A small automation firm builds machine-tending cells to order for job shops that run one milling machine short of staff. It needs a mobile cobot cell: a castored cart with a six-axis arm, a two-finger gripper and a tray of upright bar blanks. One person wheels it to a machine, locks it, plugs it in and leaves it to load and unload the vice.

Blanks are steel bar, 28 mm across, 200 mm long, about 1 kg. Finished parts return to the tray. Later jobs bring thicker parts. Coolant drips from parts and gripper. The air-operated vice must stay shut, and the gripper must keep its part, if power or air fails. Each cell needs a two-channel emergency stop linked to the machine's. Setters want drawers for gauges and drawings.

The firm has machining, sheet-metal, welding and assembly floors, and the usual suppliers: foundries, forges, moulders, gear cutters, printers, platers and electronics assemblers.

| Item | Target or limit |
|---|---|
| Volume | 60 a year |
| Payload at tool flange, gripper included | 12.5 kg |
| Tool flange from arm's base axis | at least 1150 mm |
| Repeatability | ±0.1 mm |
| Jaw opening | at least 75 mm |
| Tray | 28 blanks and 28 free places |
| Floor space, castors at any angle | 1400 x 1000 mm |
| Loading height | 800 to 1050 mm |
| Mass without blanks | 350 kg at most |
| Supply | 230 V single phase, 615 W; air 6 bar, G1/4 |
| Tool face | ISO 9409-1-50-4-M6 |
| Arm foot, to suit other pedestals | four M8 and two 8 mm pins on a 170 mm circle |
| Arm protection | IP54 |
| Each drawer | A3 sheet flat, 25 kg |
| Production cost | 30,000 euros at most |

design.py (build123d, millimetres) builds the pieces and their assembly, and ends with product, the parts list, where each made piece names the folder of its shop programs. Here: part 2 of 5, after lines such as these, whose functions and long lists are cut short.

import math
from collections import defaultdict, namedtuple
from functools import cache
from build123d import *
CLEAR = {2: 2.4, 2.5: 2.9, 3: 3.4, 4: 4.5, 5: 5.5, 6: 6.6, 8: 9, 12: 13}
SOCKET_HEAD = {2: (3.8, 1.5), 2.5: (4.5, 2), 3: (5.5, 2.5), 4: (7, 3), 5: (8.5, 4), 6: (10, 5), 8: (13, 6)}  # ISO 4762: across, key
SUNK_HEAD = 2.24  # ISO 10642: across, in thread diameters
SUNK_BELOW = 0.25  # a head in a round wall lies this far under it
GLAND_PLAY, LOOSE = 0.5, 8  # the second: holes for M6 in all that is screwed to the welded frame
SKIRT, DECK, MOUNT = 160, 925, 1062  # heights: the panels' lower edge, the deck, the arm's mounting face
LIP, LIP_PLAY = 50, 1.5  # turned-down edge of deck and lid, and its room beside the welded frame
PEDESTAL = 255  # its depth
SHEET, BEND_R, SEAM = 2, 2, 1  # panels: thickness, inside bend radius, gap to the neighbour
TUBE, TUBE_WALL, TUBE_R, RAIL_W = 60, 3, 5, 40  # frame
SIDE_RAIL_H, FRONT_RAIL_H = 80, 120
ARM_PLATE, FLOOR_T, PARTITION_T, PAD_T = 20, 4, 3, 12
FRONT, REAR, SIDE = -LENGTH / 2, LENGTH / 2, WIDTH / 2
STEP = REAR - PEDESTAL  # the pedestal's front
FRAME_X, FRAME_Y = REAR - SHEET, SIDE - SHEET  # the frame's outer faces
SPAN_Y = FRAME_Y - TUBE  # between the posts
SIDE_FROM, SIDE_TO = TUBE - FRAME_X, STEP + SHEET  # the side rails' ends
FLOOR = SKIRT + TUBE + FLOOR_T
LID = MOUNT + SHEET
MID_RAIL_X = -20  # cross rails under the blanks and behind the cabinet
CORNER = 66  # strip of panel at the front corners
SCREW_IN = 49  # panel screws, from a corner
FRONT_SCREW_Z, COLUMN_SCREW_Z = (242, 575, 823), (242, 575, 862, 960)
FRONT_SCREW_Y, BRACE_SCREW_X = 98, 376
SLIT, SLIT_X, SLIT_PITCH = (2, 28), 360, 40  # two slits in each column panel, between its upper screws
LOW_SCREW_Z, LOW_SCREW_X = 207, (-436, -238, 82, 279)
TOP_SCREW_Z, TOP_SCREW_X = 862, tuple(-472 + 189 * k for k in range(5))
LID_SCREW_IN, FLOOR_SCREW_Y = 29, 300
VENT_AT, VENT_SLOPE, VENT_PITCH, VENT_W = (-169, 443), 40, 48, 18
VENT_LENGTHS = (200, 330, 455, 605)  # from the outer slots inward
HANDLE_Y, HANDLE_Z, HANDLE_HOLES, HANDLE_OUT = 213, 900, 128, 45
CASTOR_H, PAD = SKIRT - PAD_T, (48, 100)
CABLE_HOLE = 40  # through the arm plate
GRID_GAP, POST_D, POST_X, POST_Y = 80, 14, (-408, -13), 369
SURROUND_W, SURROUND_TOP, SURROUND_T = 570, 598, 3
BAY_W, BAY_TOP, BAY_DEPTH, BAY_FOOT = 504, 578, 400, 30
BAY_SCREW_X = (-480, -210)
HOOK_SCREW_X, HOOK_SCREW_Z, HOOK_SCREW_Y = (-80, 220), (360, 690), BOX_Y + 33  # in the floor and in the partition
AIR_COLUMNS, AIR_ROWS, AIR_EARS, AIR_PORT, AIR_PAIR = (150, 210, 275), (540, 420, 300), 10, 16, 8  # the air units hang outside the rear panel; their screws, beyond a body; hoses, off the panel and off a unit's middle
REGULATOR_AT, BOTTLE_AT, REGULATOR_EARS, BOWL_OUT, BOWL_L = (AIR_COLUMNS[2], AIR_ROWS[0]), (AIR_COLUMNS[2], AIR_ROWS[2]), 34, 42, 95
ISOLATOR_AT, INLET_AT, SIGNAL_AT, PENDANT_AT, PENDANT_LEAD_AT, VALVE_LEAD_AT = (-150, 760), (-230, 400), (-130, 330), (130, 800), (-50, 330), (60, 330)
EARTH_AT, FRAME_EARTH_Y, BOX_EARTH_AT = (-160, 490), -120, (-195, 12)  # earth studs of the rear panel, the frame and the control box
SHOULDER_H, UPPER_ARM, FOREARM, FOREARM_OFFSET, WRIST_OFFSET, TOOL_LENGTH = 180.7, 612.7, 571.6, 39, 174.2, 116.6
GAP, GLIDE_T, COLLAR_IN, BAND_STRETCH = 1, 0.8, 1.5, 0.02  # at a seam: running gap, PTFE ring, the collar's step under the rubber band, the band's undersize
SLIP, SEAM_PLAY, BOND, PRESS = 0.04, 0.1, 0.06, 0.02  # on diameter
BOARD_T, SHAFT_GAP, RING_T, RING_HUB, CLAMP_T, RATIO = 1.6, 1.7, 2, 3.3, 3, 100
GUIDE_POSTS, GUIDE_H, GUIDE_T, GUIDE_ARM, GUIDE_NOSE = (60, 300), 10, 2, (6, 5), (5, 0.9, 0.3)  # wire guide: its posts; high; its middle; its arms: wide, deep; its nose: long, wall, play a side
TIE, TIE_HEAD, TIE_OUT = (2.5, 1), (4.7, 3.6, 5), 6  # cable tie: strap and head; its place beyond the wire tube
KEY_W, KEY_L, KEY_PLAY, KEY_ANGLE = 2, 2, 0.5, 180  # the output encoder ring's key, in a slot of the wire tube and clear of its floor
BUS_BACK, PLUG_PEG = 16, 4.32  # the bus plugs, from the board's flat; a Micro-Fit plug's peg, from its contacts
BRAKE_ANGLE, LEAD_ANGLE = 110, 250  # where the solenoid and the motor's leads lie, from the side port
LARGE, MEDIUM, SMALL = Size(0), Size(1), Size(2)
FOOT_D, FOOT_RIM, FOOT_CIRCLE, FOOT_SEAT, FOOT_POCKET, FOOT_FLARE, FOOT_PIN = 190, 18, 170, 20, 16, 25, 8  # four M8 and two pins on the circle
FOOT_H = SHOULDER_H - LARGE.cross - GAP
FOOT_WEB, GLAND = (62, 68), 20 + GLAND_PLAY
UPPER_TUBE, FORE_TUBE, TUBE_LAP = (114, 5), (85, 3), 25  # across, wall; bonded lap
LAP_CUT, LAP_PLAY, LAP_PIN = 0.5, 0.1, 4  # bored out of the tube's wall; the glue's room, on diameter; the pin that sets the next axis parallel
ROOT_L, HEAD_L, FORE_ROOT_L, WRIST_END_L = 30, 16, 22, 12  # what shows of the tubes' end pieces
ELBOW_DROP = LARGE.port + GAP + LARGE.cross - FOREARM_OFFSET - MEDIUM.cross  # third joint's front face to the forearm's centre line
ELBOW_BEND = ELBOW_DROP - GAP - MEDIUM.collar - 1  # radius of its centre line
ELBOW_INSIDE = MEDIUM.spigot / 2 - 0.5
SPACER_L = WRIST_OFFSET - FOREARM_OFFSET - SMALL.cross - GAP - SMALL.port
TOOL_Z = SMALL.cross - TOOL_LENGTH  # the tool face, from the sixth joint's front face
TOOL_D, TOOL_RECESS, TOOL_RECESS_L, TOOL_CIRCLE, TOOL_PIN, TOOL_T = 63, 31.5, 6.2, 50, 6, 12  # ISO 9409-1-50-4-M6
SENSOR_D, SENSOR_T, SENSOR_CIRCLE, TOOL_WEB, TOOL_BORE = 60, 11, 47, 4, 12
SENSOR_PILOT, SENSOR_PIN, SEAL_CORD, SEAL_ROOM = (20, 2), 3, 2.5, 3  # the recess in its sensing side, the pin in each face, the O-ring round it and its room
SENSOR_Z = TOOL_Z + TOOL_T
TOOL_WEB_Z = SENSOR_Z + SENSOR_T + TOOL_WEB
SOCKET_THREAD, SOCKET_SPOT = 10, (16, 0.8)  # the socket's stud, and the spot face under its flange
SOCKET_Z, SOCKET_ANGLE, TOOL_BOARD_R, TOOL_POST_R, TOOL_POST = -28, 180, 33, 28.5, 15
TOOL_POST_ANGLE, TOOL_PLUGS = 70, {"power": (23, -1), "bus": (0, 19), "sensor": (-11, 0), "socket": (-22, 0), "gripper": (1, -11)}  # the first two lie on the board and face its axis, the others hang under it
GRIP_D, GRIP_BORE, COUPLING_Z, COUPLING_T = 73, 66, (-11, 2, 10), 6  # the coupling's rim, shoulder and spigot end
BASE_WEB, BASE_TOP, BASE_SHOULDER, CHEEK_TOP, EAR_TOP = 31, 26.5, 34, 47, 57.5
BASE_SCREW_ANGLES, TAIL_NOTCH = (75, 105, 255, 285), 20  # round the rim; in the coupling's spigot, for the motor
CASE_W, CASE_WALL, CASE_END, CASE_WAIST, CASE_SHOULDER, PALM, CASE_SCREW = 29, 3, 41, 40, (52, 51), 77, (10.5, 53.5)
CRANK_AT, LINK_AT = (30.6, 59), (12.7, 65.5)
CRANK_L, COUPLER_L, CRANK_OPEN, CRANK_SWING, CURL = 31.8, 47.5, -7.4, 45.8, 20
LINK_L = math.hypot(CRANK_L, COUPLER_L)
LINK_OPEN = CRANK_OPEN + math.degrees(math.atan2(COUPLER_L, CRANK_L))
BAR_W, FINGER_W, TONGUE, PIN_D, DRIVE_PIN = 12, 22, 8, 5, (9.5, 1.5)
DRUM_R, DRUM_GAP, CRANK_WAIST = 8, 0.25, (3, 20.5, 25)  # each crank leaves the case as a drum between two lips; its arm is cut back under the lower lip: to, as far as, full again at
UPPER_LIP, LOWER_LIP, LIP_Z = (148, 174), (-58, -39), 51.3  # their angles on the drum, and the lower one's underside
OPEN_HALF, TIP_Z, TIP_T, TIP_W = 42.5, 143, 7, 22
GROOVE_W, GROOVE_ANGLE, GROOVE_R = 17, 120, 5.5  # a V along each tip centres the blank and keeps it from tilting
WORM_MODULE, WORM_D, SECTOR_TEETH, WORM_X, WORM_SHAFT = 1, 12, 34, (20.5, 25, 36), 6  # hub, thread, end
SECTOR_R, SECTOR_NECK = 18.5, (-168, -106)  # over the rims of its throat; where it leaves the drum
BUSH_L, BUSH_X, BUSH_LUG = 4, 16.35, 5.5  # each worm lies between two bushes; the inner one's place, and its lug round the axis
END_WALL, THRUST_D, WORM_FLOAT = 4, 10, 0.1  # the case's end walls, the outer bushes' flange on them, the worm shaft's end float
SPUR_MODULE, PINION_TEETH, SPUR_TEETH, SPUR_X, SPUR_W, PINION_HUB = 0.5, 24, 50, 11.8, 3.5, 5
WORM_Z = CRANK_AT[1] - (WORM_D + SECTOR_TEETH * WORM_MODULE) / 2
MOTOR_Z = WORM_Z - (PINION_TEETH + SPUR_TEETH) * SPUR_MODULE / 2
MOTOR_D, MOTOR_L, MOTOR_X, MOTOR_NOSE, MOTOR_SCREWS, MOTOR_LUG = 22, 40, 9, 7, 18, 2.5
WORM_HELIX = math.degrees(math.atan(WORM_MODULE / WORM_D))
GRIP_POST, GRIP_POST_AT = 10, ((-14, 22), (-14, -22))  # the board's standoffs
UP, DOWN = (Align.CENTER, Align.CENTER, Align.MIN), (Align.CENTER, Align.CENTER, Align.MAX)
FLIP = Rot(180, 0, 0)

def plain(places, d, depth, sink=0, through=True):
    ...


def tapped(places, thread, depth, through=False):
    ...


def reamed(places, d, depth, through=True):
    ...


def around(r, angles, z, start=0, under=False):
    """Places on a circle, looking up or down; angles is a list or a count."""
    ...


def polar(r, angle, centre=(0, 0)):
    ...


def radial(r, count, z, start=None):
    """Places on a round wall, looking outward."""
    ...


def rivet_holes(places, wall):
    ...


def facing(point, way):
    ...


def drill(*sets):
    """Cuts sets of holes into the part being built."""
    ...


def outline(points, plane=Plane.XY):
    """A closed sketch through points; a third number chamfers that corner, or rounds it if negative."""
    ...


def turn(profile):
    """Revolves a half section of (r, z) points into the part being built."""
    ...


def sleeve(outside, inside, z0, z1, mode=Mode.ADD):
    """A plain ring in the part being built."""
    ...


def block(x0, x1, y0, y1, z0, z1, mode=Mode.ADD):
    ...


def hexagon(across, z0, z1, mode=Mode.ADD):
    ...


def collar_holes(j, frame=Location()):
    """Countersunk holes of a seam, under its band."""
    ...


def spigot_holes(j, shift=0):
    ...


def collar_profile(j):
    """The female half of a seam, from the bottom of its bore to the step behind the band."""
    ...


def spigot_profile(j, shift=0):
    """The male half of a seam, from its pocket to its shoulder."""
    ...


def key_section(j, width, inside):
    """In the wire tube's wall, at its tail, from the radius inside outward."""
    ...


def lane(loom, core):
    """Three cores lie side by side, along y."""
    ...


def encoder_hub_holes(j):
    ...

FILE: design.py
@cache
def make_output_encoder_ring(j):
    """Its key in the wire tube's slot gives its angle, and a feeler gauge on the read head its height; a set screw keeps it there, so that it comes off when the board is changed."""
    with BuildPart() as ring:
        sleeve(j.ring_d, j.tube[0] + SLIP, j.ring_z, j.ring_z + RING_T)
        sleeve(j.tube[0] + 6, j.tube[0] + SLIP, j.ring_z, j.tail_z)
        extrude(key_section(j, KEY_W - 0.01, j.tube[1] / 2 + 0.2), KEY_PLAY - KEY_L)
        drill(*encoder_hub_holes(j))
    return ring.part


def tongue_width(j):
    return 2 * lane(j.loom, 2) + max(j.loom) + 0.5


@cache
def make_wire_guide(j):
    """It stands still on the board, round two standoffs, under the cap's bosses. The wires are tied to its tongue, and its nose takes them past the turning tube's rim."""
    (long, wall, play), (wide, deep), tongue = GUIDE_NOSE, GUIDE_ARM, tongue_width(j)
    nose, middle, socket = j.tube[1] / 2 - play, j.tube[0] / 2 + 4, round(SOCKET_HEAD[j.post[0]][0] / math.cos(math.pi / 6) + 0.3, 1)
    posts, end = around(j.post_r, GUIDE_POSTS, 0), j.tie_x + TIE[0] / 2 + 0.25
    x, y, _ = posts[0].position
    with BuildPart() as guide:
        with BuildSketch(Plane.XY.offset(j.guide_z)):
            SlotCenterToCenter(2 * y - x, wide, rotation=90)
            for side in (-1, 1):  # round the plugs and capacitors
                SlotCenterPoint((x / 2, side * (y - x / 4)), (x, side * y), wide)
        extrude(amount=-deep)
        sleeve(2 * middle, 0, j.guide_z - deep, j.guide_z - GUIDE_T, Mode.SUBTRACT)  # over the encoder ring's hub
        with BuildSketch(Plane.XY.offset(j.guide_z)):
            Circle(middle - 1)
            Rectangle(end, tongue, align=(Align.MIN, Align.CENTER))
            with Locations((end, 0)):  # keeps the tie on
                Rectangle(1.5, tongue + 1.6, align=(Align.MIN, Align.CENTER))
        extrude(amount=-GUIDE_T)
        sleeve(2 * nose, 0, j.guide_z - GUIDE_T - long, j.guide_z)
        revolve(outline([(0, j.parts_z), (nose - wall, j.parts_z), (nose - wall, j.guide_z, -GUIDE_T), (middle - 1.2, j.guide_z), (0, j.guide_z + 1)], Plane.XZ), Axis.Z, mode=Mode.SUBTRACT)  # bell mouth
        with Locations(*[at * Pos(0, 0, j.parts_z) for at in posts]):
            Cylinder(socket / 2 + 1.3, GUIDE_H, align=UP)
            Cylinder(socket / 2, GUIDE_H, align=UP, mode=Mode.SUBTRACT)
    return guide.part


@cache
def make_cable_tie(j):
    """Drawn tight round the wire guide's tongue and the wires on it, with its tail cut off."""
    (wide, thick), half, top = TIE, tongue_width(j) / 2, max(j.loom) + 0.2
    loop = lambda out: outline([(-half - out, -GUIDE_T - out), (half + out, -GUIDE_T - out), (half + out, top + out, -0.8 - out), (-half - out, top + out, -0.8 - out)], Plane.YZ)
    with BuildPart() as tie:
        extrude(loop(thick), wide / 2, both=True)
        extrude(loop(0), wide, both=True, mode=Mode.SUBTRACT)
        with Locations((0, half + thick + TIE_HEAD[1] / 2, 0)):
            Box(*TIE_HEAD)
        block(-wide / 2, wide / 2, half, half + thick, 0, top)
    return tie.part


def board_plugs(j):
    """Centres of a drive board's plugs: supply and bus, in and out, on top; motor and brake underneath."""
    x, (y_in, y_out, bus) = j.flat_x - j.plug_back, j.plug_y
    under = lambda r, angle: tuple(around(r, [angle], 0)[0].position)[:2]
    return {"power in": (x, y_in), "power out": (x, y_out), "bus in": (j.flat_x - BUS_BACK, -bus), "bus out": (j.flat_x - BUS_BACK, bus), "motor": under(j.lead_r + 1, LEAD_ANGLE), "brake": under(j.disc_r - 8, 155 if len(j.posts) == 3 else 172)}


@cache
def make_drive_board(j):
    with BuildPart() as board:
        sleeve(2 * j.disc_r, j.shaft_bore, 0, BOARD_T)
        split(bisect_by=Plane.YZ.offset(j.flat_x), keep=Keep.BOTTOM)
        drill(plain(around(j.post_r, j.posts, BOARD_T), j.post[0] + 0.2, BOARD_T))
        for way, pitch in zip(("in", "out"), j.plug_pitch):
            if pitch == 3:  # for a Micro-Fit plug's peg
                drill(plain([Pos(*board_plugs(j)["power " + way], BOARD_T) * Pos(PLUG_PEG, 0)], 3, BOARD_T))
        drill(plain([Rot(0, 0, LEAD_ANGLE) * Pos(j.lead_r + 1, k * j.leads[0], BOARD_T) for k in (-1, 0, 1)], j.leads[1], BOARD_T))
    return board.part


# ---- Foot, links and tool end
def foot_profile():
    j, top = LARGE, FOOT_H + GAP
    collar = [(r, z + top, *rest) for r, z, *rest in collar_profile(j)]
    return [(FOOT_CIRCLE / 2 - 10, 0, 0.5), (FOOT_D / 2, 0, 0.5), (FOOT_D / 2, FOOT_RIM, -20), (j.radius + 1, collar[3][1], 0.5), *collar[::-1], (j.spigot / 2 - 2, collar[0][1]), (j.spigot / 2 - 2, FOOT_WEB[1], -3),
            (GLAND / 2, FOOT_WEB[1]), (GLAND / 2, FOOT_WEB[0]), (j.spigot / 2 - 2, FOOT_WEB[0], -5), (FOOT_CIRCLE / 2 - 12, FOOT_RIM)]


def foot_holes():
    return {"bolts": plain(around(FOOT_CIRCLE / 2, 4, 0, 45, True), 8.5, FOOT_SEAT), "pins": reamed(around(FOOT_CIRCLE / 2, 2, 0, 90, True), FOOT_PIN + 0.03, 10, False), "seam": collar_holes(LARGE, Pos(0, 0, FOOT_H + GAP))}


def foot_pocket():
    """One bolt pocket: round behind the bolt, it flares outward, and so shows as a wedge on the cone."""
    apex = FOOT_CIRCLE / 2 - FOOT_POCKET / 2 / math.sin(math.radians(FOOT_FLARE))
    return outline([(apex, 0, -FOOT_POCKET / 2), *[polar(50, side * FOOT_FLARE, (apex, 0)) for side in (-1, 1)]])


@cache
def make_foot():
    with BuildPart() as foot:
        turn(foot_profile())
        for at in around(0, 4, FOOT_SEAT, 45):
            extrude(at * foot_pocket(), FOOT_H, dir=(0, 0, 1), mode=Mode.SUBTRACT)
        drill(*foot_holes().values())
    return foot.part


def tube_end_profile(j, tube, length):
    """Plugs a joint's side port and is bonded into a link tube."""
    spigot, lap, top = spigot_profile(j), tube[0] / 2 - tube[1] + LAP_CUT - LAP_PLAY / 2, length - GAP
    rim, bore = round(length / 3) - GAP, min(round(lap) - 4, spigot[0][0])
    mouth = [(bore, 2), (spigot[0][0], -GAP)] if bore < spigot[0][0] else []
    flare = [(tube[0] / 2 + 0.5, top - 7, -8)] if j.radius - tube[0] / 2 > 10 else []
    return [*mouth, *spigot, (j.radius, -GAP), (j.radius, rim, -2)[:2 + bool(flare)], *flare, (tube[0] / 2 + 0.5 * bool(flare), top), (lap, top), (lap, top + TUBE_LAP, 1), (lap - 3, top + TUBE_LAP), (bore, top)]


TUBE_ENDS = {"root": (LARGE, UPPER_TUBE, ROOT_L), "head": (MEDIUM, UPPER_TUBE, HEAD_L), "elbow": (MEDIUM, FORE_TUBE, FORE_ROOT_L), "wrist": (SMALL, FORE_TUBE, WRIST_END_L)}


LAP_PIN_ANGLE = {"root": 180, "head": 180, "elbow": 180, "wrist": 0}  # on the far side of each link


def lap_pin_place(which):
    """On the tube's outside, in the frame of this end piece."""
    _, tube, length = TUBE_ENDS[which]
    return radial(tube[0] / 2, 1, length - GAP + TUBE_LAP / 2, LAP_PIN_ANGLE[which])[0]


def tube_end_holes(which):
    j, (_, wall), _ = TUBE_ENDS[which]
    return [spigot_holes(j), reamed([lap_pin_place(which) * Pos(0, 0, LAP_CUT - wall)], LAP_PIN + 0.01, 8)]


@cache
def make_tube_end(which):
    with BuildPart() as end:
        turn(tube_end_profile(*TUBE_ENDS[which]))
        drill(*tube_end_holes(which))
    return end.part


UPPER_TUBE_L = UPPER_ARM - LARGE.port - ROOT_L - MEDIUM.port - HEAD_L
FORE_TUBE_L = FOREARM - SMALL.port - WRIST_END_L - ELBOW_DROP + GAP - FORE_ROOT_L


def link_tube_profile(tube, length):
    r, inside, deep = tube[0] / 2, tube[0] / 2 - tube[1], TUBE_LAP + 1
    seat = inside + LAP_CUT
    return [(seat, 0, 0.4), (r, 0), (r, length), (seat, length, 0.4), (seat, length - deep), (inside, length - deep), (inside, deep), (seat, deep)]


def link_tube_holes(tube, length):
    return [reamed([radial(tube[0] / 2, 1, z, LAP_PIN_ANGLE["root"])[0] for z in (TUBE_LAP / 2, length - TUBE_LAP / 2)], LAP_PIN - PRESS, tube[1])]


@cache
def make_link_tube(tube, length):
    with BuildPart() as link:
        turn(link_tube_profile(tube, length))
        drill(*link_tube_holes(tube, length))
    return link.part


ELBOW_PORTS = (Location(), Pos(ELBOW_DROP, 0, -ELBOW_DROP) * Rot(0, 90, 0))  # each has z out of its collar


def elbow_body(r, ends):
    """A quarter bend with a round section of radius r; ends is the half section that goes on from it at each collar."""
    start = ELBOW_BEND - ELBOW_DROP
    with BuildPart() as body:
        with BuildSketch(Plane.XY.offset(start)):
            Circle(r)
        revolve(axis=Axis((ELBOW_BEND, 0, start), (0, -1, 0)), revolution_arc=90)
        stub = Solid.revolve(outline([(0, start), (r, start), *ends, (0, ends[-1][1])], Plane.XZ).face(), 360, Axis.Z)
        with Locations(*ELBOW_PORTS):
            add(stub)
    return body.part


def elbow_holes():
    return [collar_holes(MEDIUM, port) for port in ELBOW_PORTS]


@cache
def make_elbow():
    j, collar = MEDIUM, collar_profile(MEDIUM)
    with BuildPart() as elbow:
        add(elbow_body(j.radius, [(j.radius, collar[3][1]), collar[3], collar[2]]))
        add(elbow_body(ELBOW_INSIDE, [(j.spigot / 2, collar[0][1]), (j.spigot / 2, -GAP - 0.4), (j.spigot / 2 + 0.4, -GAP)]), mode=Mode.SUBTRACT)
        drill(*elbow_holes())
    return elbow.part


def wrist_spacer_profile():
    j = SMALL
    spigot, collar = spigot_profile(j, -SPACER_L), collar_profile(j)
    return [*spigot, (j.radius, spigot[2][1]), (j.radius, collar[3][1]), *collar[::-1], (spigot[0][0], collar[0][1])]


def wrist_spacer_holes():
    return [collar_holes(SMALL), spigot_holes(SMALL, -SPACER_L)]


@cache
def make_wrist_spacer():
    with BuildPart() as spacer:
        turn(wrist_spacer_profile())
        drill(*wrist_spacer_holes())
    return spacer.part


def tool_housing_profile():
    """The sensor's fixed side is centred in the seat; the O-ring lies in the mouth."""
    j, collar, mouth, seat, step = SMALL, collar_profile(SMALL), TOOL_D / 2 + 0.5, (SENSOR_D + SLIP / 2) / 2, SENSOR_Z + SEAL_ROOM
    return [(mouth, SENSOR_Z, 0.5), (j.radius, SENSOR_Z, 1), (j.radius, collar[3][1]), *collar[::-1], (j.spigot / 2 - 1, collar[0][1]), (j.spigot / 2 - 1, TOOL_WEB_Z, -1), (TOOL_BORE / 2, TOOL_WEB_Z, 0.5),
            (TOOL_BORE / 2, TOOL_WEB_Z - TOOL_WEB), (seat, TOOL_WEB_Z - TOOL_WEB), (seat, step, 0.4), (mouth, step)]


def sensor_pin_places(z, under=False):
    return around(SENSOR_CIRCLE / 2, [180], z, under=under)


def tool_housing_holes():
    j, wall = SMALL, radial(SMALL.radius, 1, SOCKET_Z, SOCKET_ANGLE)
    return {"sensor": plain(around(SENSOR_CIRCLE / 2, 4, TOOL_WEB_Z, 22.5), CLEAR[5], TOOL_WEB), "posts": tapped(around(TOOL_POST_R, 2, TOOL_WEB_Z, TOOL_POST_ANGLE), 3, TOOL_WEB, True), "seam": collar_holes(j),
            "pin": reamed(sensor_pin_places(TOOL_WEB_Z), SENSOR_PIN - PRESS, TOOL_WEB), "spot": plain(wall, *SOCKET_SPOT, through=False), "socket": tapped([wall[0] * Pos(0, 0, -SOCKET_SPOT[1])], SOCKET_THREAD, 6, True)}


@cache
def make_tool_housing():
    with BuildPart() as housing:
        turn(tool_housing_profile())
        drill(*tool_housing_holes().values())
    return housing.part


def force_sensor_holes():
    return [tapped(around(SENSOR_CIRCLE / 2, 4, SENSOR_Z + SENSOR_T, 22.5), 5, 7.5), tapped(around(SENSOR_CIRCLE / 2, 4, SENSOR_Z, 67.5, True), 5, 7.5)]


@cache
def make_force_sensor():
    with BuildPart() as sensor:
        sleeve(SENSOR_D, TOOL_BORE, SENSOR_Z, SENSOR_Z + SENSOR_T)
        sleeve(SENSOR_D, SENSOR_D - 2, SENSOR_Z + 2.6, SENSOR_Z + 6, Mode.SUBTRACT)  # between its fixed and its sensing side
        sleeve(SENSOR_PILOT[0], 0, SENSOR_Z, SENSOR_Z + SENSOR_PILOT[1], Mode.SUBTRACT)
        drill(*force_sensor_holes(), plain(sensor_pin_places(SENSOR_Z + SENSOR_T) + sensor_pin_places(SENSOR_Z, True), SENSOR_PIN + 0.01, 3.5))
    return sensor.part


def tool_flange_profile():
    r, pilot, end = (TOOL_D - SLIP) / 2, (SENSOR_PILOT[0] - SLIP / 2) / 2, SENSOR_Z + SENSOR_PILOT[1] - 0.2
    return [(TOOL_RECESS / 2, TOOL_Z, 0.5), (r, TOOL_Z, 0.8), (r, SENSOR_Z, 0.4), (pilot, SENSOR_Z), (pilot, end, 0.4), (TOOL_BORE / 2, end, 0.5), (TOOL_BORE / 2, TOOL_Z + TOOL_RECESS_L), (TOOL_RECESS / 2, TOOL_Z + TOOL_RECESS_L)]


def tool_flange_holes():
    screws = around(SENSOR_CIRCLE / 2, 4, TOOL_Z, 67.5, True)
    return [tapped(around(TOOL_CIRCLE / 2, 4, TOOL_Z, 45, True), 6, TOOL_T, True), reamed(around(TOOL_CIRCLE / 2, 1, TOOL_Z, 0, True), TOOL_PIN, 7.5, False), plain(screws, CLEAR[5], TOOL_T), plain(screws, 9, 6, through=False)]


GRIP_PLUG = Pos(0, 0, TOOL_Z + TOOL_RECESS_L) * Rot(0, 0, -90)


def tool_flange_pin_hole():
    return reamed(sensor_pin_places(SENSOR_Z), SENSOR_PIN - PRESS, 4.5, False)


@cache
def make_tool_flange():
    with BuildPart() as flange:
        turn(tool_flange_profile())
        drill(*tool_flange_holes(), tool_flange_pin_hole())
    return flange.part


@cache
def make_tool_socket():
    """To IEC 61076-2-104: the plug screws into its M8 x 1. z is out of the wall, from the spot face."""
    with BuildPart() as socket:
        sleeve(SOCKET_THREAD, 0, -9, 0)
        hexagon(13, 0, 3)
        sleeve(8, 5.5, -4, 3, Mode.SUBTRACT)
    return socket.part


@cache
def make_tool_board():
    with BuildPart() as board:
        sleeve(2 * TOOL_BOARD_R, TOOL_BORE, 0, BOARD_T)
        drill(plain(around(TOOL_POST_R, 2, BOARD_T, TOOL_POST_ANGLE), 3.2, BOARD_T), plain([Pos(*TOOL_PLUGS["power"], BOARD_T) * Pos(-PLUG_PEG, 0)], 3, BOARD_T))
    return board.part


# ---- Gripper
SIDEWAYS = Rot(90, 0, 0)  # lays a flat link into the fingers' plane
TIP_PIVOT = (LINK_AT[0] + LINK_L * math.cos(math.radians(LINK_OPEN)), LINK_AT[1] + LINK_L * math.sin(math.radians(LINK_OPEN)))
CARRIER_PIVOT, CARRIER_TOP, TIP_FOOT, TIP_SCREWS = (CRANK_AT[0] - LINK_AT[0], CRANK_AT[1] - LINK_AT[1]), 7, 4, (5.5, 12)
FORK, RUN, TIGHT, BRIDGE = TONGUE + 0.2, PIN_D + 0.03, PIN_D - PRESS, 18  # slot for a tongue, holes that turn on a pin or grip it, the inner link's cross piece
INSIDE, LUG_DROP, NECK_R, SPUR_WINDOW = CASE_W / 2 - CASE_WALL, 3, 23, (7, 19)
CRANK_FORK, CRANK_STOP, COUPLER_TONGUE, COUPLER_FORK = 15, CRANK_L - BAR_W / 2 - 0.02, 9, 11  # where the forks and the tongue end
CRANK_W, LINK_W, PINION_END = 2 * INSIDE - 0.2, CASE_W + 11, SPUR_X + SPUR_W + PINION_HUB
WORM_PINS = (SPUR_X - 3, WORM_X[0] + 2.5, -WORM_X[0] - 2.5)
WORM_KEY = (3, 4)  # sockets in the worm shaft's ends, to open the jaws by hand: across flats, deep


def coupling_profile():
    rim, shoulder, end = COUPLING_Z
    r = (GRIP_BORE - SEAM_PLAY) / 2
    return [(TOOL_D / 2, rim, 0.5), (GRIP_D / 2, rim, 0.8), (GRIP_D / 2, shoulder), (r, shoulder), (r, end, 0.5), (r - 7, end), (r - 7, COUPLING_T), (TOOL_BORE / 2 + 4, COUPLING_T, 0.5), (TOOL_BORE / 2 + 4, 0), (TOOL_D / 2, 0)]


def base_screw_places(r):
    return radial(r, BASE_SCREW_ANGLES, COUPLING_T + 1.3, 0)


def coupling_holes():  # ISO 9409-1-50-4-M6
    return [plain(around(TOOL_CIRCLE / 2, 4, COUPLING_Z[2], 45), 17, COUPLING_Z[2] - COUPLING_T, through=False), plain(around(TOOL_CIRCLE / 2, 4, COUPLING_T, 45), CLEAR[6], COUPLING_T, 6 * SUNK_HEAD),
            reamed(around(TOOL_CIRCLE / 2, 1, COUPLING_Z[2]), TOOL_PIN - PRESS, COUPLING_Z[2]), tapped(base_screw_places((GRIP_BORE - SEAM_PLAY) / 2), 3, 7.5, True)]


@cache
def make_gripper_coupling():
    with BuildPart() as coupling:
        turn(coupling_profile())
        block(-GRIP_D, 0, -TAIL_NOTCH / 2, TAIL_NOTCH / 2, COUPLING_T, COUPLING_Z[2], Mode.SUBTRACT)
        drill(*coupling_holes())
    return coupling.part


def gripper_base_profile():
    return [(GRIP_BORE / 2, COUPLING_Z[1], 0.3), (GRIP_D / 2, COUPLING_Z[1], 0.3), (GRIP_D / 2, BASE_SHOULDER, -4), (NECK_R, CHEEK_TOP), (NECK_R, EAR_TOP), (0, EAR_TOP), (0, BASE_WEB), (GRIP_BORE / 2, BASE_WEB)]


def case_screw_places(y):
    return [facing((side * CASE_SCREW[0], y, CASE_SCREW[1]), (0, math.copysign(1, y), 0)) for side in (-1, 1)]


def gripper_base_holes():
    ear = CASE_W / 2 + CASE_WALL
    return {"ears": plain(case_screw_places(ear) + case_screw_places(-ear), CLEAR[3], CASE_WALL), "rim": plain(base_screw_places(GRIP_D / 2), CLEAR[3], 4, 3 * SUNK_HEAD + 2 * SUNK_BELOW),
            "posts": tapped([Pos(x, y, BASE_WEB) * FLIP for x, y in GRIP_POST_AT], 3, 7)}


@cache
def make_gripper_base():
    ear = CASE_W / 2 + CASE_WALL
    with BuildPart() as base:
        turn(gripper_base_profile())
        block(-GRIP_D, GRIP_D, -CASE_W / 2 - 0.03, CASE_W / 2 + 0.03, BASE_TOP, PALM, Mode.SUBTRACT)  # seat of the gear case
        for side in (-1, 1):
            block(-GRIP_D, GRIP_D, side * ear, side * GRIP_D, CHEEK_TOP, PALM, Mode.SUBTRACT)
        drill(*gripper_base_holes().values())
    return base.part


def case_outline():
    half = [(CASE_END, BASE_TOP, -2), (CASE_END, CASE_WAIST, -3.2), (*CASE_SHOULDER, -6), (LINK_AT[0] + 8, PALM, -6)]
    return outline(half + [(-x, *rest) for x, *rest in half[::-1]])


def case_pivots(z, crank_d):
    """The case and its cover lie with x across, y along the gripper and z toward the cover."""
    pair = lambda at: [Pos(side * at[0], at[1], z) for side in (-1, 1)]
    return [reamed(pair(CRANK_AT), crank_d, CASE_WALL), reamed(pair(LINK_AT), RUN, CASE_WALL)], pair(CASE_SCREW)


def motor_screw_places(x):
    return [Pos(x, MOTOR_Z, 0) * Rot(0, 90, 0) * at for at in around(MOTOR_SCREWS / 2, (0, 240), 0)]


def gear_case_gripper_holes():
    pivots, screws = case_pivots(-INSIDE, TIGHT)
    ends = [facing((side * (CASE_END + 1), WORM_Z, 0), (side, 0, 0)) for side in (-1, 1)]
    return {"pivots": pivots, "screws": [tapped([Pos(0, 0, 2 * INSIDE) * at for at in screws], 3, 8), tapped([Pos(0, 0, -CASE_WALL) * at * FLIP for at in screws], 3, 8.5)],
            "ends": [reamed(ends, WORM_SHAFT + 2 - PRESS, CASE_END + 1 - BUSH_X), plain(motor_screw_places(MOTOR_X + MOTOR_LUG), CLEAR[2], MOTOR_LUG)]}


def spur_window(z):
    """The spur gear reaches into the case's floor and the cover; the base's cheeks close both windows."""
    with BuildSketch() as window:
        with Locations((SPUR_X + SPUR_W / 2 - 1.2, WORM_Z)):
            RectangleRounded(*SPUR_WINDOW, 2.6)
    return Pos(0, 0, z) * window.sketch


def case_rooms():
    """The gears' room is shut off from the fingers' by a wall, but for the drums, whose narrow gaps are packed with grease."""
    bar, sill, inner, drum, sweep = CASE_SCREW[1], BASE_TOP + 1.5, CASE_END - END_WALL, DRUM_R + DRUM_GAP, SECTOR_R + 0.5
    on_drum, waist = lambda angle: polar(drum, angle, CRANK_AT), lambda x: tuple(Vector(x, -CRANK_WAIST[0] - 0.3).rotate(Axis.Z, CRANK_OPEN) + CRANK_AT)[:2]
    gears = [(14, bar - 4, -2), on_drum(UPPER_LIP[1]), CRANK_AT, on_drum(LOWER_LIP[0]), (on_drum(LOWER_LIP[0])[0] + 0.7, LIP_Z), (CASE_SHOULDER[0] - 2, LIP_Z, -2.6), (*polar(sweep + 0.4, -58, CRANK_AT), -12),
             (inner, WORM_Z + BUSH_LUG - 0.4), (inner, sill, -2.6), (32, sill), (32, BASE_TOP - 5)]
    fingers = [(7, PALM + 5), (waist(CRANK_L)[0], PALM + 5), waist(CRANK_L), (*waist(DRUM_R - 0.1), -2.9), on_drum(LOWER_LIP[1]), CRANK_AT, on_drum(UPPER_LIP[0]), polar(drum + 1.5, UPPER_LIP[0], CRANK_AT), (14, bar + 4, -3.2), (7, bar + 4, -3.2)]
    mirrored = lambda half: [(-x, *rest) for x, *rest in half[::-1]]
    with BuildSketch() as rooms:
        for points in (gears + mirrored(gears), fingers, mirrored(fingers)):
            add(outline(points))
        with Locations(CRANK_AT, *mirrored([CRANK_AT])):
            Circle(drum)
    return rooms.sketch


@cache
def make_gripper_case():
    lug, low, sill, wall = MOTOR_X + MOTOR_LUG, MOTOR_Z - MOTOR_D / 2, BASE_TOP + 1.5, WORM_Z + BUSH_LUG
    with BuildPart() as case:
        extrude(Plane.XY.offset(-CASE_W / 2) * case_outline(), CASE_W - CASE_WALL)
        extrude(Plane.XY.offset(-INSIDE) * case_rooms(), CASE_W, mode=Mode.SUBTRACT)
        tab = [(MOTOR_X - 4, low, -2), (lug + 6, low, -2), (lug + 6, BASE_TOP, -3.2), (lug + 12, BASE_TOP), (lug + 12, sill), (MOTOR_X - 10, sill), (MOTOR_X - 10, BASE_TOP), (MOTOR_X - 4, BASE_TOP, -3.2)]
        extrude(outline(tab, Plane.XY.offset(-CASE_W / 2)), CASE_WALL)
        block(MOTOR_X, lug, low, MOTOR_Z + 7, -INSIDE, INSIDE - LUG_DROP)  # the motor's lug
        block(MOTOR_X, lug, MOTOR_Z - MOTOR_NOSE / 2, MOTOR_Z + MOTOR_NOSE / 2, -MOTOR_NOSE / 2, INSIDE, Mode.SUBTRACT)
        for side in (-1, 1):  # the inner bushes' lugs
            block(side * BUSH_X, side * (BUSH_X + BUSH_L), WORM_Z - BUSH_LUG, wall, -INSIDE, INSIDE - LUG_DROP)
        extrude(spur_window(-CASE_W / 2), CASE_WALL, mode=Mode.SUBTRACT)
        for sets in gear_case_gripper_holes().values():
            drill(*sets)
    return case.part


def gripper_cover_holes():
    pivots, screws = case_pivots(CASE_WALL, RUN)
    return [*pivots, plain(screws, CLEAR[3], CASE_WALL)]


@cache
def make_gripper_cover():
    with BuildPart() as cover:
        extrude(case_outline(), CASE_WALL)
        extrude(spur_window(0), CASE_WALL, mode=Mode.SUBTRACT)
        drill(*gripper_cover_holes())
    return cover.part


def link_holes(width, *holes):
    return [reamed([Pos(x, y, width / 2)], d, width) for x, y, d in holes]


def bar(length, across):
    with BuildSketch() as sketch:
        with Locations((length / 2, 0)):
            SlotCenterToCenter(length, across)
    return sketch.sketch


def crank_holes():
    return link_holes(CRANK_W, (0, 0, RUN), (*DRIVE_PIN, 3 - PRESS), (CRANK_L, 0, TIGHT))


@cache
def make_crank():
    half, (waist, start, end) = (BAR_W + 1) / 2, CRANK_WAIST
    with BuildPart() as crank:
        with BuildSketch() as plan:
            add(outline([(0, -waist), (start, -waist, -5), (end, -half, -5), (CRANK_L, -half), (CRANK_L, half), (0, half)]))
            Circle(DRUM_R)
            fillet([v for v in plan.vertices() if abs(math.hypot(v.X, v.Y) - DRUM_R) < 0.01 and abs(v.Y) > 1], 3.2)
            with Locations((CRANK_L, 0)):
                Circle(half)
        extrude(amount=CRANK_W / 2, both=True)
        block(-BAR_W, CRANK_FORK, -BAR_W, BAR_W, -FORK / 2, FORK / 2, Mode.SUBTRACT)  # for the sector
        block(CRANK_STOP, CRANK_L + BAR_W, -BAR_W, BAR_W, -FORK / 2, FORK / 2, Mode.SUBTRACT)  # its floor is the coupler's stop
        drill(*crank_holes())
    return crank.part


def coupler_holes():
    return link_holes(TONGUE, (0, 0, RUN)) + link_holes(FINGER_W, (COUPLER_L, 0, TIGHT))


@cache
def make_coupler():
    with BuildPart() as coupler:
        extrude(bar(COUPLER_L, BAR_W), FINGER_W / 2, both=True)
        for side in (-1, 1):
            block(-BAR_W, COUPLER_TONGUE, -BAR_W, BAR_W, side * TONGUE / 2, side * FINGER_W, Mode.SUBTRACT)
        block(COUPLER_L - COUPLER_FORK, COUPLER_L + BAR_W, -BAR_W, BAR_W, -FORK / 2, FORK / 2, Mode.SUBTRACT)
        drill(*coupler_holes())
    return coupler.part


def inner_link_holes():
    return link_holes(LINK_W, (0, 0, TIGHT)) + link_holes(FINGER_W, (LINK_L, 0, TIGHT))


@cache
def make_inner_link():
    gap, end = CASE_W / 2 + 0.2, LINK_L + BAR_W
    half = [(-BAR_W, gap), (-BAR_W, LINK_W / 2), (BRIDGE + 5, LINK_W / 2, -5), (BRIDGE + 14, FINGER_W / 2, -5), (end, FINGER_W / 2), (end, FORK / 2), (LINK_L - 12, FORK / 2, -3.2)]
    fork = half + [(x, -z, *rest) for x, z, *rest in half[::-1]] + [(BRIDGE, -gap, -3.2), (BRIDGE, gap, -3.2)]
    with BuildPart() as link:
        extrude(bar(LINK_L, BAR_W), LINK_W / 2, both=True)
        extrude(outline(fork, Plane.XZ), BAR_W, both=True, mode=Mode.INTERSECT)
        drill(*inner_link_holes())
    return link.part


def tip_carrier_holes():
    return [*link_holes(TONGUE, (0, 0, RUN), (*CARRIER_PIVOT, RUN)), tapped([facing((x, CARRIER_TOP, 0), (0, 1, 0)) for x in TIP_SCREWS], 3, 7)]


@cache
def make_tip_carrier():
    r, slope = BAR_W / 2 - 0.2, math.degrees(math.atan2(CARRIER_PIVOT[1], CARRIER_PIVOT[0]))
    with BuildPart() as carrier:
        extrude(Rot(0, 0, slope) * bar(math.hypot(*CARRIER_PIVOT), 2 * r), TONGUE / 2, both=True)
        extrude(outline([(-r, 0), (0, -1), CARRIER_PIVOT, (CARRIER_PIVOT[0] + 5, CARRIER_PIVOT[1] + 2.9), (TIP_SCREWS[1] + 4, CARRIER_TOP), (-r, CARRIER_TOP, -1.5)]), TONGUE / 2, both=True)
        drill(*tip_carrier_holes())
    return carrier.part


def fingertip_holes():
    return [plain([facing((x, CARRIER_TOP, 0), (0, -1, 0)) for x in TIP_SCREWS], CLEAR[3], TIP_FOOT)]


def tip_groove():
    """Across the finger, seen from its end."""
    face, slope = OPEN_HALF - TIP_PIVOT[0], math.tan(math.radians(90 - GROOVE_ANGLE / 2))
    return outline([(face + GROOVE_W / 2 * slope, 0, -GROOVE_R), (face - 2 * slope, GROOVE_W / 2 + 2), (face - 2 * slope, -GROOVE_W / 2 - 2)], Plane.XZ)

@cache
def make_fingertip():
    face, end, foot = OPEN_HALF - TIP_PIVOT[0], TIP_Z - TIP_PIVOT[1], CARRIER_TOP + TIP_FOOT
    side = [(face, CARRIER_TOP), (TIP_SCREWS[1] + 4, CARRIER_TOP), (TIP_SCREWS[1] + 4, foot, 0.5), (face + TIP_T + 0.5, foot, -3.2), (face + TIP_T, end, 2), (face, end, 0.5)]
    with BuildPart() as tip:
        extrude(outline(side), TIP_W / 2, both=True)
        extrude(tip_groove(), end, both=True, mode=Mode.SUBTRACT)
        drill(*fingertip_holes())
    return tip.part


def tooth_ring(module, teeth, backlash):
    """Involute teeth of 20 degrees, with a gap on the x axis."""
    pitch = module * teeth / 2
    base, root, tip = pitch * math.cos(math.radians(20)), pitch - 1.25 * module, pitch + module
    involute = lambda r: math.tan(a := math.acos(min(base / r, 1))) - a
    half = lambda r: (math.pi * module / 2 - backlash) / (2 * pitch) + involute(pitch) - involute(r)
    at = lambda r, a: (r * math.cos(a), r * math.sin(a))
    flank = [max(base, root), pitch, tip]
    edges = []
    for k in range(teeth):
        mid, step = (k + 0.5) * 2 * math.pi / teeth, 2 * math.pi / teeth
        up, down = [at(r, mid - half(r)) for r in flank], [at(r, mid + half(r)) for r in flank[::-1]]
        edges += [Edge.make_three_point_arc(*up), Edge.make_line(up[-1], down[0]), Edge.make_three_point_arc(*down)]
        gap = [down[-1], *([at(root, mid + half(root)), at(root, mid + step - half(root))] if root < base else []), at(flank[0], mid + step - half(flank[0]))]
        edges += [Edge.make_line(a, b) for a, b in zip(gap, gap[1:])]
    return Face(Wire(edges))


SECTOR_GAP, SECTOR_SPAN, BACKLASH = -90 - CRANK_OPEN, (-5, 1), 0.05  # the gap that meets the worm; gaps from it to the sector's edges
SECTOR_PITCH, SECTOR_STEP = SECTOR_TEETH * WORM_MODULE / 2, 360 / SECTOR_TEETH
THROAT_R, HOB_R = WORM_D / 2 - WORM_MODULE, WORM_D / 2 + 1.25 * WORM_MODULE  # the teeth's tips and roots wrap round the worm


def sector_outline():
    """The drum, the tongue for the crank, and the toothed wing, which reaches in under the case's lower lip."""
    first, last = (SECTOR_GAP + k * SECTOR_STEP for k in SECTOR_SPAN)
    rim = [polar(SECTOR_R + 2, first + (last - first) * k / 4) for k in range(5)]
    with BuildSketch() as sketch:
        add(outline([(0, 0), polar(DRUM_R - 0.1, SECTOR_NECK[0]), polar(SECTOR_PITCH - 1.8, first), *rim, polar(SECTOR_PITCH - 1.8, last), (*polar(DRUM_R + 3, SECTOR_NECK[1]), -1.6)]))
        Circle(DRUM_R)
        add(Pos(0, DRIVE_PIN[1]) * bar(DRIVE_PIN[0], 7.5))
        fillet([v for v in sketch.vertices() if abs(math.hypot(v.X, v.Y) - DRUM_R) < 0.01], 1.6)
    return sketch.sketch


def sector_holes():
    return link_holes(TONGUE, (0, 0, RUN), (*DRIVE_PIN, 3 - PRESS))


def throat_rise(z):
    """How far the roots lie further out than in the middle of the face."""
    return HOB_R - math.sqrt(HOB_R**2 - z**2)


def sector_gap(z, hand):
    """The section of a gap between two teeth, as a hob of the worm's size leaves it."""
    rise, pressure = throat_rise(z), math.radians(20)
    base, root, top = SECTOR_PITCH * math.cos(pressure), SECTOR_PITCH - 1.25 * WORM_MODULE + rise, SECTOR_R + 0.1
    involute = lambda r: math.tan(a := math.acos(min(base / r, 1))) - a
    half = lambda r: math.degrees((math.pi * WORM_MODULE / 2 + BACKLASH - 2 * rise * math.tan(pressure)) / (2 * SECTOR_PITCH) - involute(SECTOR_PITCH) + involute(r))
    twist = hand * math.degrees(z * math.tan(math.radians(WORM_HELIX)) / SECTOR_PITCH)
    up, down = ([(*polar(r, twist + side * half(r)), z) for r in (root + (top - root) * k / 4 for k in range(5))][::-side] for side in (-1, 1))
    return Face(Wire([Edge.make_spline(up), Edge.make_line(up[-1], down[0]), Edge.make_spline(down), Edge.make_line(down[-1], up[0])]))


@cache
def make_sector(hand):
    gap = loft([sector_gap(k * (TONGUE + 0.2) / 6, hand) for k in range(-3, 4)])
    with BuildPart() as sector:
        Cylinder(SECTOR_R, TONGUE)
        Torus(SECTOR_PITCH + WORM_D / 2, THROAT_R, mode=Mode.SUBTRACT)
        with Locations(*[Rot(0, 0, SECTOR_GAP + k * SECTOR_STEP) for k in range(SECTOR_SPAN[0], SECTOR_SPAN[1] + 1)]):
            add(gap, mode=Mode.SUBTRACT)
        extrude(sector_outline(), TONGUE, both=True, mode=Mode.INTERSECT)
        drill(*sector_holes())
    return sector.part


def cross_pin_hole(z, r):
    return reamed([facing((0, r, z), (0, 1, 0))], 2 - PRESS, 2 * r)


def worm_profile():
    """Both ends of the thread are chamfered to its root, so that it leaves no feather edge and clears the case's corners."""
    (hub, start, end), crest = WORM_X, WORM_D / 2 + WORM_MODULE
    return [(WORM_SHAFT / 2, hub, 0.3), (4.6, hub, 0.3), (4.6, start), (crest, start + crest - 4.6), (crest, end - crest + 4.6), (4.6, end), (WORM_SHAFT / 2, end, 0.3)]


WORM_ROOT, WORM_LEAD = WORM_D / 2 - 1.25 * WORM_MODULE, math.pi * WORM_MODULE
WORM_GROOVE = WORM_LEAD / 2 + BACKLASH - 2.5 * WORM_MODULE * math.tan(math.radians(20))  # wide at the root


@cache
def make_worm(hand):
    top, low = WORM_D / 2 + WORM_MODULE + 0.3, CRANK_AT[0] - 3 * WORM_LEAD
    flare = WORM_GROOVE / 2 + (top - WORM_ROOT) * math.tan(math.radians(20))
    groove = outline([(WORM_ROOT, low - WORM_GROOVE / 2), (top, low - flare), (top, low + flare), (WORM_ROOT, low + WORM_GROOVE / 2)], Plane.XZ)
    one_turn = sweep(groove, Helix(WORM_LEAD, WORM_LEAD, WORM_D / 2, (0, 0, low), lefthand=hand < 0), is_frenet=True)
    with BuildPart() as worm:
        turn(worm_profile())
        for k in range(6):
            add(Pos(0, 0, k * WORM_LEAD) * one_turn, mode=Mode.SUBTRACT)
        drill(cross_pin_hole(WORM_PINS[1], 4.6))
    return worm.part


def worm_shaft_profile():
    r = (WORM_SHAFT - SLIP) / 2
    return [(0, -CASE_END), (r, -CASE_END, 0.4), (r, CASE_END, 0.4), (0, CASE_END)]


@cache
def make_worm_shaft():
    with BuildPart() as shaft:
        turn(worm_shaft_profile())
        hexagon(WORM_KEY[0], -CASE_END, WORM_KEY[1] - CASE_END, Mode.SUBTRACT)
        hexagon(WORM_KEY[0], CASE_END - WORM_KEY[1], CASE_END, Mode.SUBTRACT)
        drill(*[cross_pin_hole(z, WORM_SHAFT / 2) for z in WORM_PINS])
    return shaft.part


@cache
def make_worm_bush():
    with BuildPart() as bush:
        sleeve(WORM_SHAFT + 2, WORM_SHAFT, 0, BUSH_L)
    return bush.part


THRUST_RELIEF = (WORM_SHAFT + 1.7, 0, 0.6)  # lets the flange seat on the wall: across, from, to


def thrust_bush_profile():
    """The bore closes to the shaft's nominal size as the bush is pressed in."""
    bore, seat, face = (WORM_SHAFT + PRESS) / 2, (WORM_SHAFT + PRESS) / 2 + 1, WORM_X[2] + WORM_FLOAT / 2 - CASE_END + END_WALL
    return [(bore, face, 0.3), (THRUST_D / 2, face), (THRUST_D / 2, 0), (seat, 0), (seat, END_WALL, 0.3), (bore, END_WALL, 0.3)]


@cache
def make_thrust_bush():
    """Its flange lies inside the case's end wall, on z = 0, and takes the worms' thrust when one finger bears more than the other. It is faced to suit the shaft's end float."""
    with BuildPart() as bush:
        turn(thrust_bush_profile())
        sleeve(THRUST_D, *THRUST_RELIEF, Mode.SUBTRACT)
    return bush.part


def spur_gear_profile():
    r = (SPUR_TEETH / 2 + 1) * SPUR_MODULE
    return [(WORM_SHAFT / 2, SPUR_X - 6, 0.3), (4.6, SPUR_X - 6, 0.3), (4.6, SPUR_X, -0.6), (r, SPUR_X), (r, SPUR_X + SPUR_W), (WORM_SHAFT / 2, SPUR_X + SPUR_W, 0.3)]


@cache
def make_spur_gear():
    with BuildPart() as gear:
        turn(spur_gear_profile())
        extrude(tooth_ring(SPUR_MODULE, SPUR_TEETH, BACKLASH / 2), CASE_END, dir=(0, 0, 1), mode=Mode.INTERSECT)
        drill(cross_pin_hole(WORM_PINS[0], 4.6))
    return gear.part


def pinion_profile():
    r = (PINION_TEETH / 2 + 1) * SPUR_MODULE
    return [(2, SPUR_X, 0.3), (r, SPUR_X), (r, SPUR_X + SPUR_W), (5, SPUR_X + SPUR_W), (5, PINION_END, 0.3), (2, PINION_END, 0.3)]


def pinion_holes():
    return [tapped(radial(5, 1, PINION_END - PINION_HUB / 2, 0), 3, 4, True)]


@cache
def make_pinion():
    with BuildPart() as pinion:
        turn(pinion_profile())
        extrude(tooth_ring(SPUR_MODULE, PINION_TEETH, BACKLASH / 2), CASE_END, dir=(0, 0, 1), mode=Mode.INTERSECT)
        drill(*pinion_holes())
    return pinion.part


def gripper_motor_holes():
    return [tapped(around(MOTOR_SCREWS / 2, 3, MOTOR_X, 90), 2, 4)]


@cache
def make_gripper_motor():
    with BuildPart() as motor:
        turn([(0, MOTOR_X - MOTOR_L), (MOTOR_D / 2, MOTOR_X - MOTOR_L, 0.8), (MOTOR_D / 2, MOTOR_X), ((MOTOR_NOSE - SLIP) / 2, MOTOR_X), ((MOTOR_NOSE - SLIP) / 2, MOTOR_X + 2), (2.06, MOTOR_X + 2), (2.06, MOTOR_X - 6), (0, MOTOR_X - 6)])
        drill(*gripper_motor_holes())
    return motor.part


@cache
def make_gripper_motor_shaft():
    with BuildPart() as shaft:
        turn([(0, MOTOR_X - 5.9), (1.99, MOTOR_X - 5.9), (1.99, PINION_END, 0.3), (0, PINION_END)])
        block(1.5, 2, -2, 2, SPUR_X + 1, PINION_END, Mode.SUBTRACT)  # flat for the set screw
    return shaft.part


SPRING_WIRE, SPRING_R, SPRING_COILS, SPRING_PITCH = 1.2, 3.5, 8, 1.3


def finger_spring_path():
    """About the inner link's pivot: the first leg lies on the link's cross piece and presses it toward closing, the last lies on the case's stem."""
    on_link = (Vector(BRIDGE, -BAR_W / 2) + Vector(SPRING_WIRE / 2, 0).rotate(Axis.Z, 240)).rotate(Axis.Z, LINK_OPEN)
    on_case = Vector(7 + SPRING_WIRE / 2 - LINK_AT[0], -4.4)
    first, last = (math.degrees(math.atan2(p.Y, p.X) + side * math.acos(SPRING_R / p.length)) for p, side in ((on_link, 1), (on_case, -1)))
    height = SPRING_PITCH * (SPRING_COILS + (last - first) % 360 / 360)
    coil = Edge.make_helix(SPRING_PITCH, height, SPRING_R, (0, 0, -height / 2)).rotate(Axis.Z, first)
    reach = lambda p: math.sqrt(p.length**2 - SPRING_R**2)
    return [Edge.make_line(coil @ 0 - (coil % 0) * (reach(on_link) + 4), coil @ 0), coil, Edge.make_line(coil @ 1, coil @ 1 + (coil % 1) * reach(on_case))]


@cache
def make_finger_spring():
    path = Wire(finger_spring_path())
    with BuildPart() as spring:
        with BuildSketch(Plane(path @ 0, z_dir=path % 0)):
            Circle(SPRING_WIRE / 2)
        sweep(path=path)
    return spring.part


@cache
def make_gripper_board():
    with BuildPart() as board:
        with BuildSketch() as plan:
            Circle(GRIP_BORE / 2 - 1)
            with Locations((-20, 0)):
                RectangleRounded(2 * (PINION_END + 21), CASE_W + 1, 2, mode=Mode.SUBTRACT)  # for the motor
            fillet([v for v in plan.vertices() if v.X < -20 and abs(v.Y) > 1], 1.5)
        extrude(amount=BOARD_T)
        drill(plain([Pos(x, y, BOARD_T) for x, y in GRIP_POST_AT], 3.2, BOARD_T))
    return board.part


# ---- Frame: sawn tube, each along its own x or, for a post, z. Its holes are drilled after welding
POST_HOLE = SCREW_IN - SHEET - TUBE / 2
DECK_UNDER, PLATE_UNDER = DECK - SHEET, MOUNT - ARM_PLATE
LOW_Z, SIDE_RAIL_Z, FRONT_RAIL_Z, RAIL_Y = SKIRT + TUBE / 2, DECK_UNDER - SIDE_RAIL_H / 2, DECK_UNDER - FRONT_RAIL_H / 2, FRAME_Y - RAIL_W / 2
HANDLE_SCREW_Y = [side * HANDLE_Y + end * HANDLE_HOLES / 2 for side in (-1, 1) for end in (-1, 1)]
BRACE_FROM = SIDE_TO + TUBE


def wall_holes(points, way):
    return rivet_holes([facing(p, way) for p in points], TUBE_WALL)


def post_holes(heights):
    return [wall_holes([(-TUBE / 2, POST_HOLE, z - SKIRT) for z in heights], (-1, 0, 0)), wall_holes([(POST_HOLE, -TUBE / 2, z - SKIRT) for z in heights], (0, -1, 0))]


def low_rail(side):
    return "X", TUBE, TUBE, SIDE_TO - SIDE_FROM, [wall_holes([(x - SIDE_FROM, side * TUBE / 2, LOW_SCREW_Z - LOW_Z) for x in LOW_SCREW_X], (0, side, 0))]


def top_rail(side):
    return "X", RAIL_W, SIDE_RAIL_H, SIDE_TO - SIDE_FROM, [wall_holes([(x - SIDE_FROM, side * RAIL_W / 2, TOP_SCREW_Z - SIDE_RAIL_Z) for x in TOP_SCREW_X], (0, side, 0)),
                                                          wall_holes([(x - SIDE_FROM, side * (POST_Y - RAIL_Y), SIDE_RAIL_H / 2) for x in POST_X], (0, 0, 1))]


FRAME_TUBES = {  # axis, wide, high, long, holes
    "Front post": ("Z", TUBE, TUBE, DECK_UNDER - BEND_R - 1 - SKIRT, post_holes(FRONT_SCREW_Z)),
    "Column post": ("Z", TUBE, TUBE, PLATE_UNDER - SKIRT, post_holes(COLUMN_SCREW_Z)),
    "Near low rail": low_rail(-1),
    "Far low rail": low_rail(1),
    "Near top rail": top_rail(-1),
    "Far top rail": top_rail(1),
    "Floor rail": ("X", TUBE, TUBE, 2 * SPAN_Y, [wall_holes([(SPAN_Y + side * FLOOR_SCREW_Y, 0, TUBE / 2) for side in (-1, 1)], (0, 0, 1))]),
    "Column rail": ("X", TUBE, TUBE, 2 * SPAN_Y, []),
    "Column brace": ("X", TUBE, TUBE, FRAME_X - TUBE - BRACE_FROM, [wall_holes([(BRACE_SCREW_X - BRACE_FROM, -TUBE / 2, 0)], (0, -1, 0))]),
    "Front rail": ("X", RAIL_W, FRONT_RAIL_H, 2 * SPAN_Y, [wall_holes([(SPAN_Y + y, RAIL_W / 2, z - FRONT_RAIL_Z) for y, z in [(-FRONT_SCREW_Y, FRONT_SCREW_Z[-1]), (FRONT_SCREW_Y, FRONT_SCREW_Z[-1]), *[(y, HANDLE_Z) for y in HANDLE_SCREW_Y]]], (0, 1, 0))]),
    "Deck rail": ("X", RAIL_W, RAIL_W, 2 * (FRAME_Y - RAIL_W), []),
}
FLOOR_RAIL_X = (TUBE / 2 - FRAME_X, MID_RAIL_X, SIDE_TO + TUBE / 2, FRAME_X - TUBE / 2)


@cache
def make_frame_tube(name):
    axis, wide, high, length, holes = FRAME_TUBES[name]
    with BuildPart() as tube:
        with BuildSketch(Plane.YZ if axis == "X" else Plane.XY):
            RectangleRounded(wide, high, TUBE_R)
            RectangleRounded(wide - 2 * TUBE_WALL, high - 2 * TUBE_WALL, TUBE_R - TUBE_WALL, mode=Mode.SUBTRACT)
        extrude(amount=length)
        drill(*holes)
    return tube.part


def grid(xs, ys, z):
    return [Pos(x, y, z) for x in xs for y in ys]


def plate(x0, x1, y0, y1, thickness, r=2):
    """A flat blank in the part being built."""
    extrude(outline([(x0, y0, -r), (x1, y0, -r), (x1, y1, -r), (x0, y1, -r)]), thickness)


def lid_screw_places(z):
    return grid((LID_SCREW_IN - PEDESTAL / 2, PEDESTAL / 2 - LID_SCREW_IN), (LID_SCREW_IN - SIDE, SIDE - LID_SCREW_IN), z)


def arm_plate_holes():  # the arm's foot: four M8 and two 8 mm pins on 170
    return [tapped(around(FOOT_CIRCLE / 2, 4, ARM_PLATE, 45), 8, ARM_PLATE, True), reamed(around(FOOT_CIRCLE / 2, 2, ARM_PLATE, 90), FOOT_PIN - PRESS, 12.5, False), tapped(lid_screw_places(ARM_PLATE), 6, 12),
            tapped([Pos(0, FRAME_EARTH_Y, 0) * FLIP], 6, 12)]


@cache
def make_arm_plate():
    x, y = PEDESTAL / 2 - SHEET - 3, FRAME_Y - 3
    with BuildPart() as slab:
        plate(-x, x, -y, y, ARM_PLATE, 6)
        drill(plain([Pos(0, 0, ARM_PLATE)], CABLE_HOLE, ARM_PLATE), *arm_plate_holes())
    return slab.part


def castor_pad_holes():
    return [tapped([Pos(0, 0, PAD_T)], 12, PAD_T, True)]


@cache
def make_castor_pad():
    with BuildPart() as pad:
        plate(-PAD[0] / 2, PAD[0] / 2, -PAD[1] / 2, PAD[1] / 2, PAD_T, 5)
        drill(*castor_pad_holes())
    return pad.part


def floor_plate_holes():
    return [rivet_holes(grid(BAY_SCREW_X, [side * (BAY_W / 2 + 20) for side in (-1, 1)], FLOOR_T) + grid(HOOK_SCREW_X, [HOOK_SCREW_Y], FLOOR_T), FLOOR_T)]


@cache
def make_floor_plate():
    with BuildPart() as floor:
        plate(3 - FRAME_X, FRAME_X - 3, 6 - SPAN_Y, SPAN_Y - 6, FLOOR_T, 5)
        drill(plain(grid(FLOOR_RAIL_X, (-FLOOR_SCREW_Y, FLOOR_SCREW_Y), FLOOR_T), LOOSE, FLOOR_T), *floor_plate_holes())
    return floor.part


# ---- Panels: flat, with y as the cart's height
EDGE_Y = (SCREW_IN - SIDE, SIDE - SCREW_IN)
PANEL_TOP, COLUMN_TOP = DECK - LIP - SEAM, LID - LIP - SEAM
PANEL_SCREWS = {
    "front": [(y, z) for y in EDGE_Y for z in FRONT_SCREW_Z] + [(side * FRONT_SCREW_Y, FRONT_SCREW_Z[-1]) for side in (-1, 1)],
    "corner": [(FRONT + SCREW_IN, z) for z in FRONT_SCREW_Z],
    "side": [(x, LOW_SCREW_Z) for x in LOW_SCREW_X] + [(x, TOP_SCREW_Z) for x in TOP_SCREW_X],
    "column": [(x, z) for x in (STEP + SCREW_IN, REAR - SCREW_IN) for z in COLUMN_SCREW_Z] + [(BRACE_SCREW_X, COLUMN_SCREW_Z[-1])],
    "wall": [(y, COLUMN_SCREW_Z[-1]) for y in EDGE_Y],
    "rear": [(y, z) for y in EDGE_Y for z in COLUMN_SCREW_Z],
    "partition": [(y, z) for y in EDGE_Y for z in COLUMN_SCREW_Z[:2]],
}


def pierce(points, d, thickness=SHEET):
    drill(plain([Pos(*p, thickness) for p in points], d, thickness))


def pair(at, dx, dy=0):
    return [(at[0] - dx, at[1] - dy), (at[0] + dx, at[1] + dy)]


@cache
def make_front_panel():
    with BuildPart() as panel:
        plate(-FRAME_Y, FRAME_Y, SKIRT, PANEL_TOP, SHEET, 1)
        block(-SURROUND_W / 2 - SEAM, SURROUND_W / 2 + SEAM, FLOOR - SEAM, SURROUND_TOP + SEAM, 0, SHEET, Mode.SUBTRACT)
        pierce(PANEL_SCREWS["front"], LOOSE)
    return panel.part


@cache
def make_corner_panel():
    with BuildPart() as panel:
        plate(FRONT, FRONT + CORNER - SEAM / 2, SKIRT, PANEL_TOP, SHEET, 1)
        pierce(PANEL_SCREWS["corner"], LOOSE)
    return panel.part


@cache
def make_side_panel():
    lengths = VENT_LENGTHS + VENT_LENGTHS[::-1]
    with BuildPart() as panel:
        plate(FRONT + CORNER, STEP - SEAM / 2, SKIRT, PANEL_TOP, SHEET, 1)
        with BuildSketch():
            for k, length in enumerate(lengths):
                across = (k - (len(lengths) - 1) / 2) * VENT_PITCH
                mitre = VENT_W / 2 * math.tan(math.radians(-VENT_SLOPE if across > 0 else 90 - VENT_SLOPE))  # the upper slots' ends are plumb, the lower ones' level
                with Locations(Pos(*VENT_AT) * Rot(0, 0, -VENT_SLOPE) * Pos(0, across)):
                    add(outline([(end * length / 2 + side * mitre, side * VENT_W / 2, -2) for end, side in ((-1, -1), (1, -1), (1, 1), (-1, 1))]))
        extrude(amount=SHEET, mode=Mode.SUBTRACT)
        pierce(PANEL_SCREWS["side"], LOOSE)
    return panel.part


@cache
def make_column_panel():
    with BuildPart() as panel:
        plate(STEP, REAR, SKIRT, COLUMN_TOP, SHEET, 1)
        with BuildSketch():
            with Locations(*pair((SLIT_X, COLUMN_SCREW_Z[-1]), 0, SLIT_PITCH / 2)):
                RectangleRounded(*SLIT, 0.5)
        extrude(amount=SHEET, mode=Mode.SUBTRACT)
        pierce(PANEL_SCREWS["column"], LOOSE)
    return panel.part


@cache
def make_pedestal_wall():
    with BuildPart() as panel:
        plate(-FRAME_Y, FRAME_Y, DECK, COLUMN_TOP, SHEET, 1)
        pierce(PANEL_SCREWS["wall"], LOOSE)
    return panel.part


PANEL_UNITS = {"Isolator": (ISOLATOR_AT, 46, (76, 64, 60), 30), "Mains inlet": (INLET_AT, 30, (60, 44, 36), 16), "Signal socket": (SIGNAL_AT, 16, (46, 24, 22), 14)}  # place, nose, body, stand-out
AIR_UNITS = {  # column, row; wide, high, deep; coils or switches on it
    "Air branch": (1, 0, (30, 40, 40), 0), "Vice valve": (1, 1, (40, 60, 40), 2), "Vice lock": (1, 2, (40, 50, 30), 1),
    "Dump valve": (0, 0, (40, 60, 40), 1), "Valve block": (0, 1, (40, 60, 40), 1), "Air outlets": (0, 2, (40, 50, 30), 0),
}
AIR_AT = {name: (AIR_COLUMNS[column], AIR_ROWS[row]) for name, (column, row, *_) in AIR_UNITS.items()}
AIR_SCREWS = [*pair(REGULATOR_AT, REGULATOR_EARS), *pair(BOTTLE_AT, REGULATOR_EARS), *(p for name, (_, _, size, _) in AIR_UNITS.items() for p in pair(AIR_AT[name], 0, size[1] / 2 + AIR_EARS))]
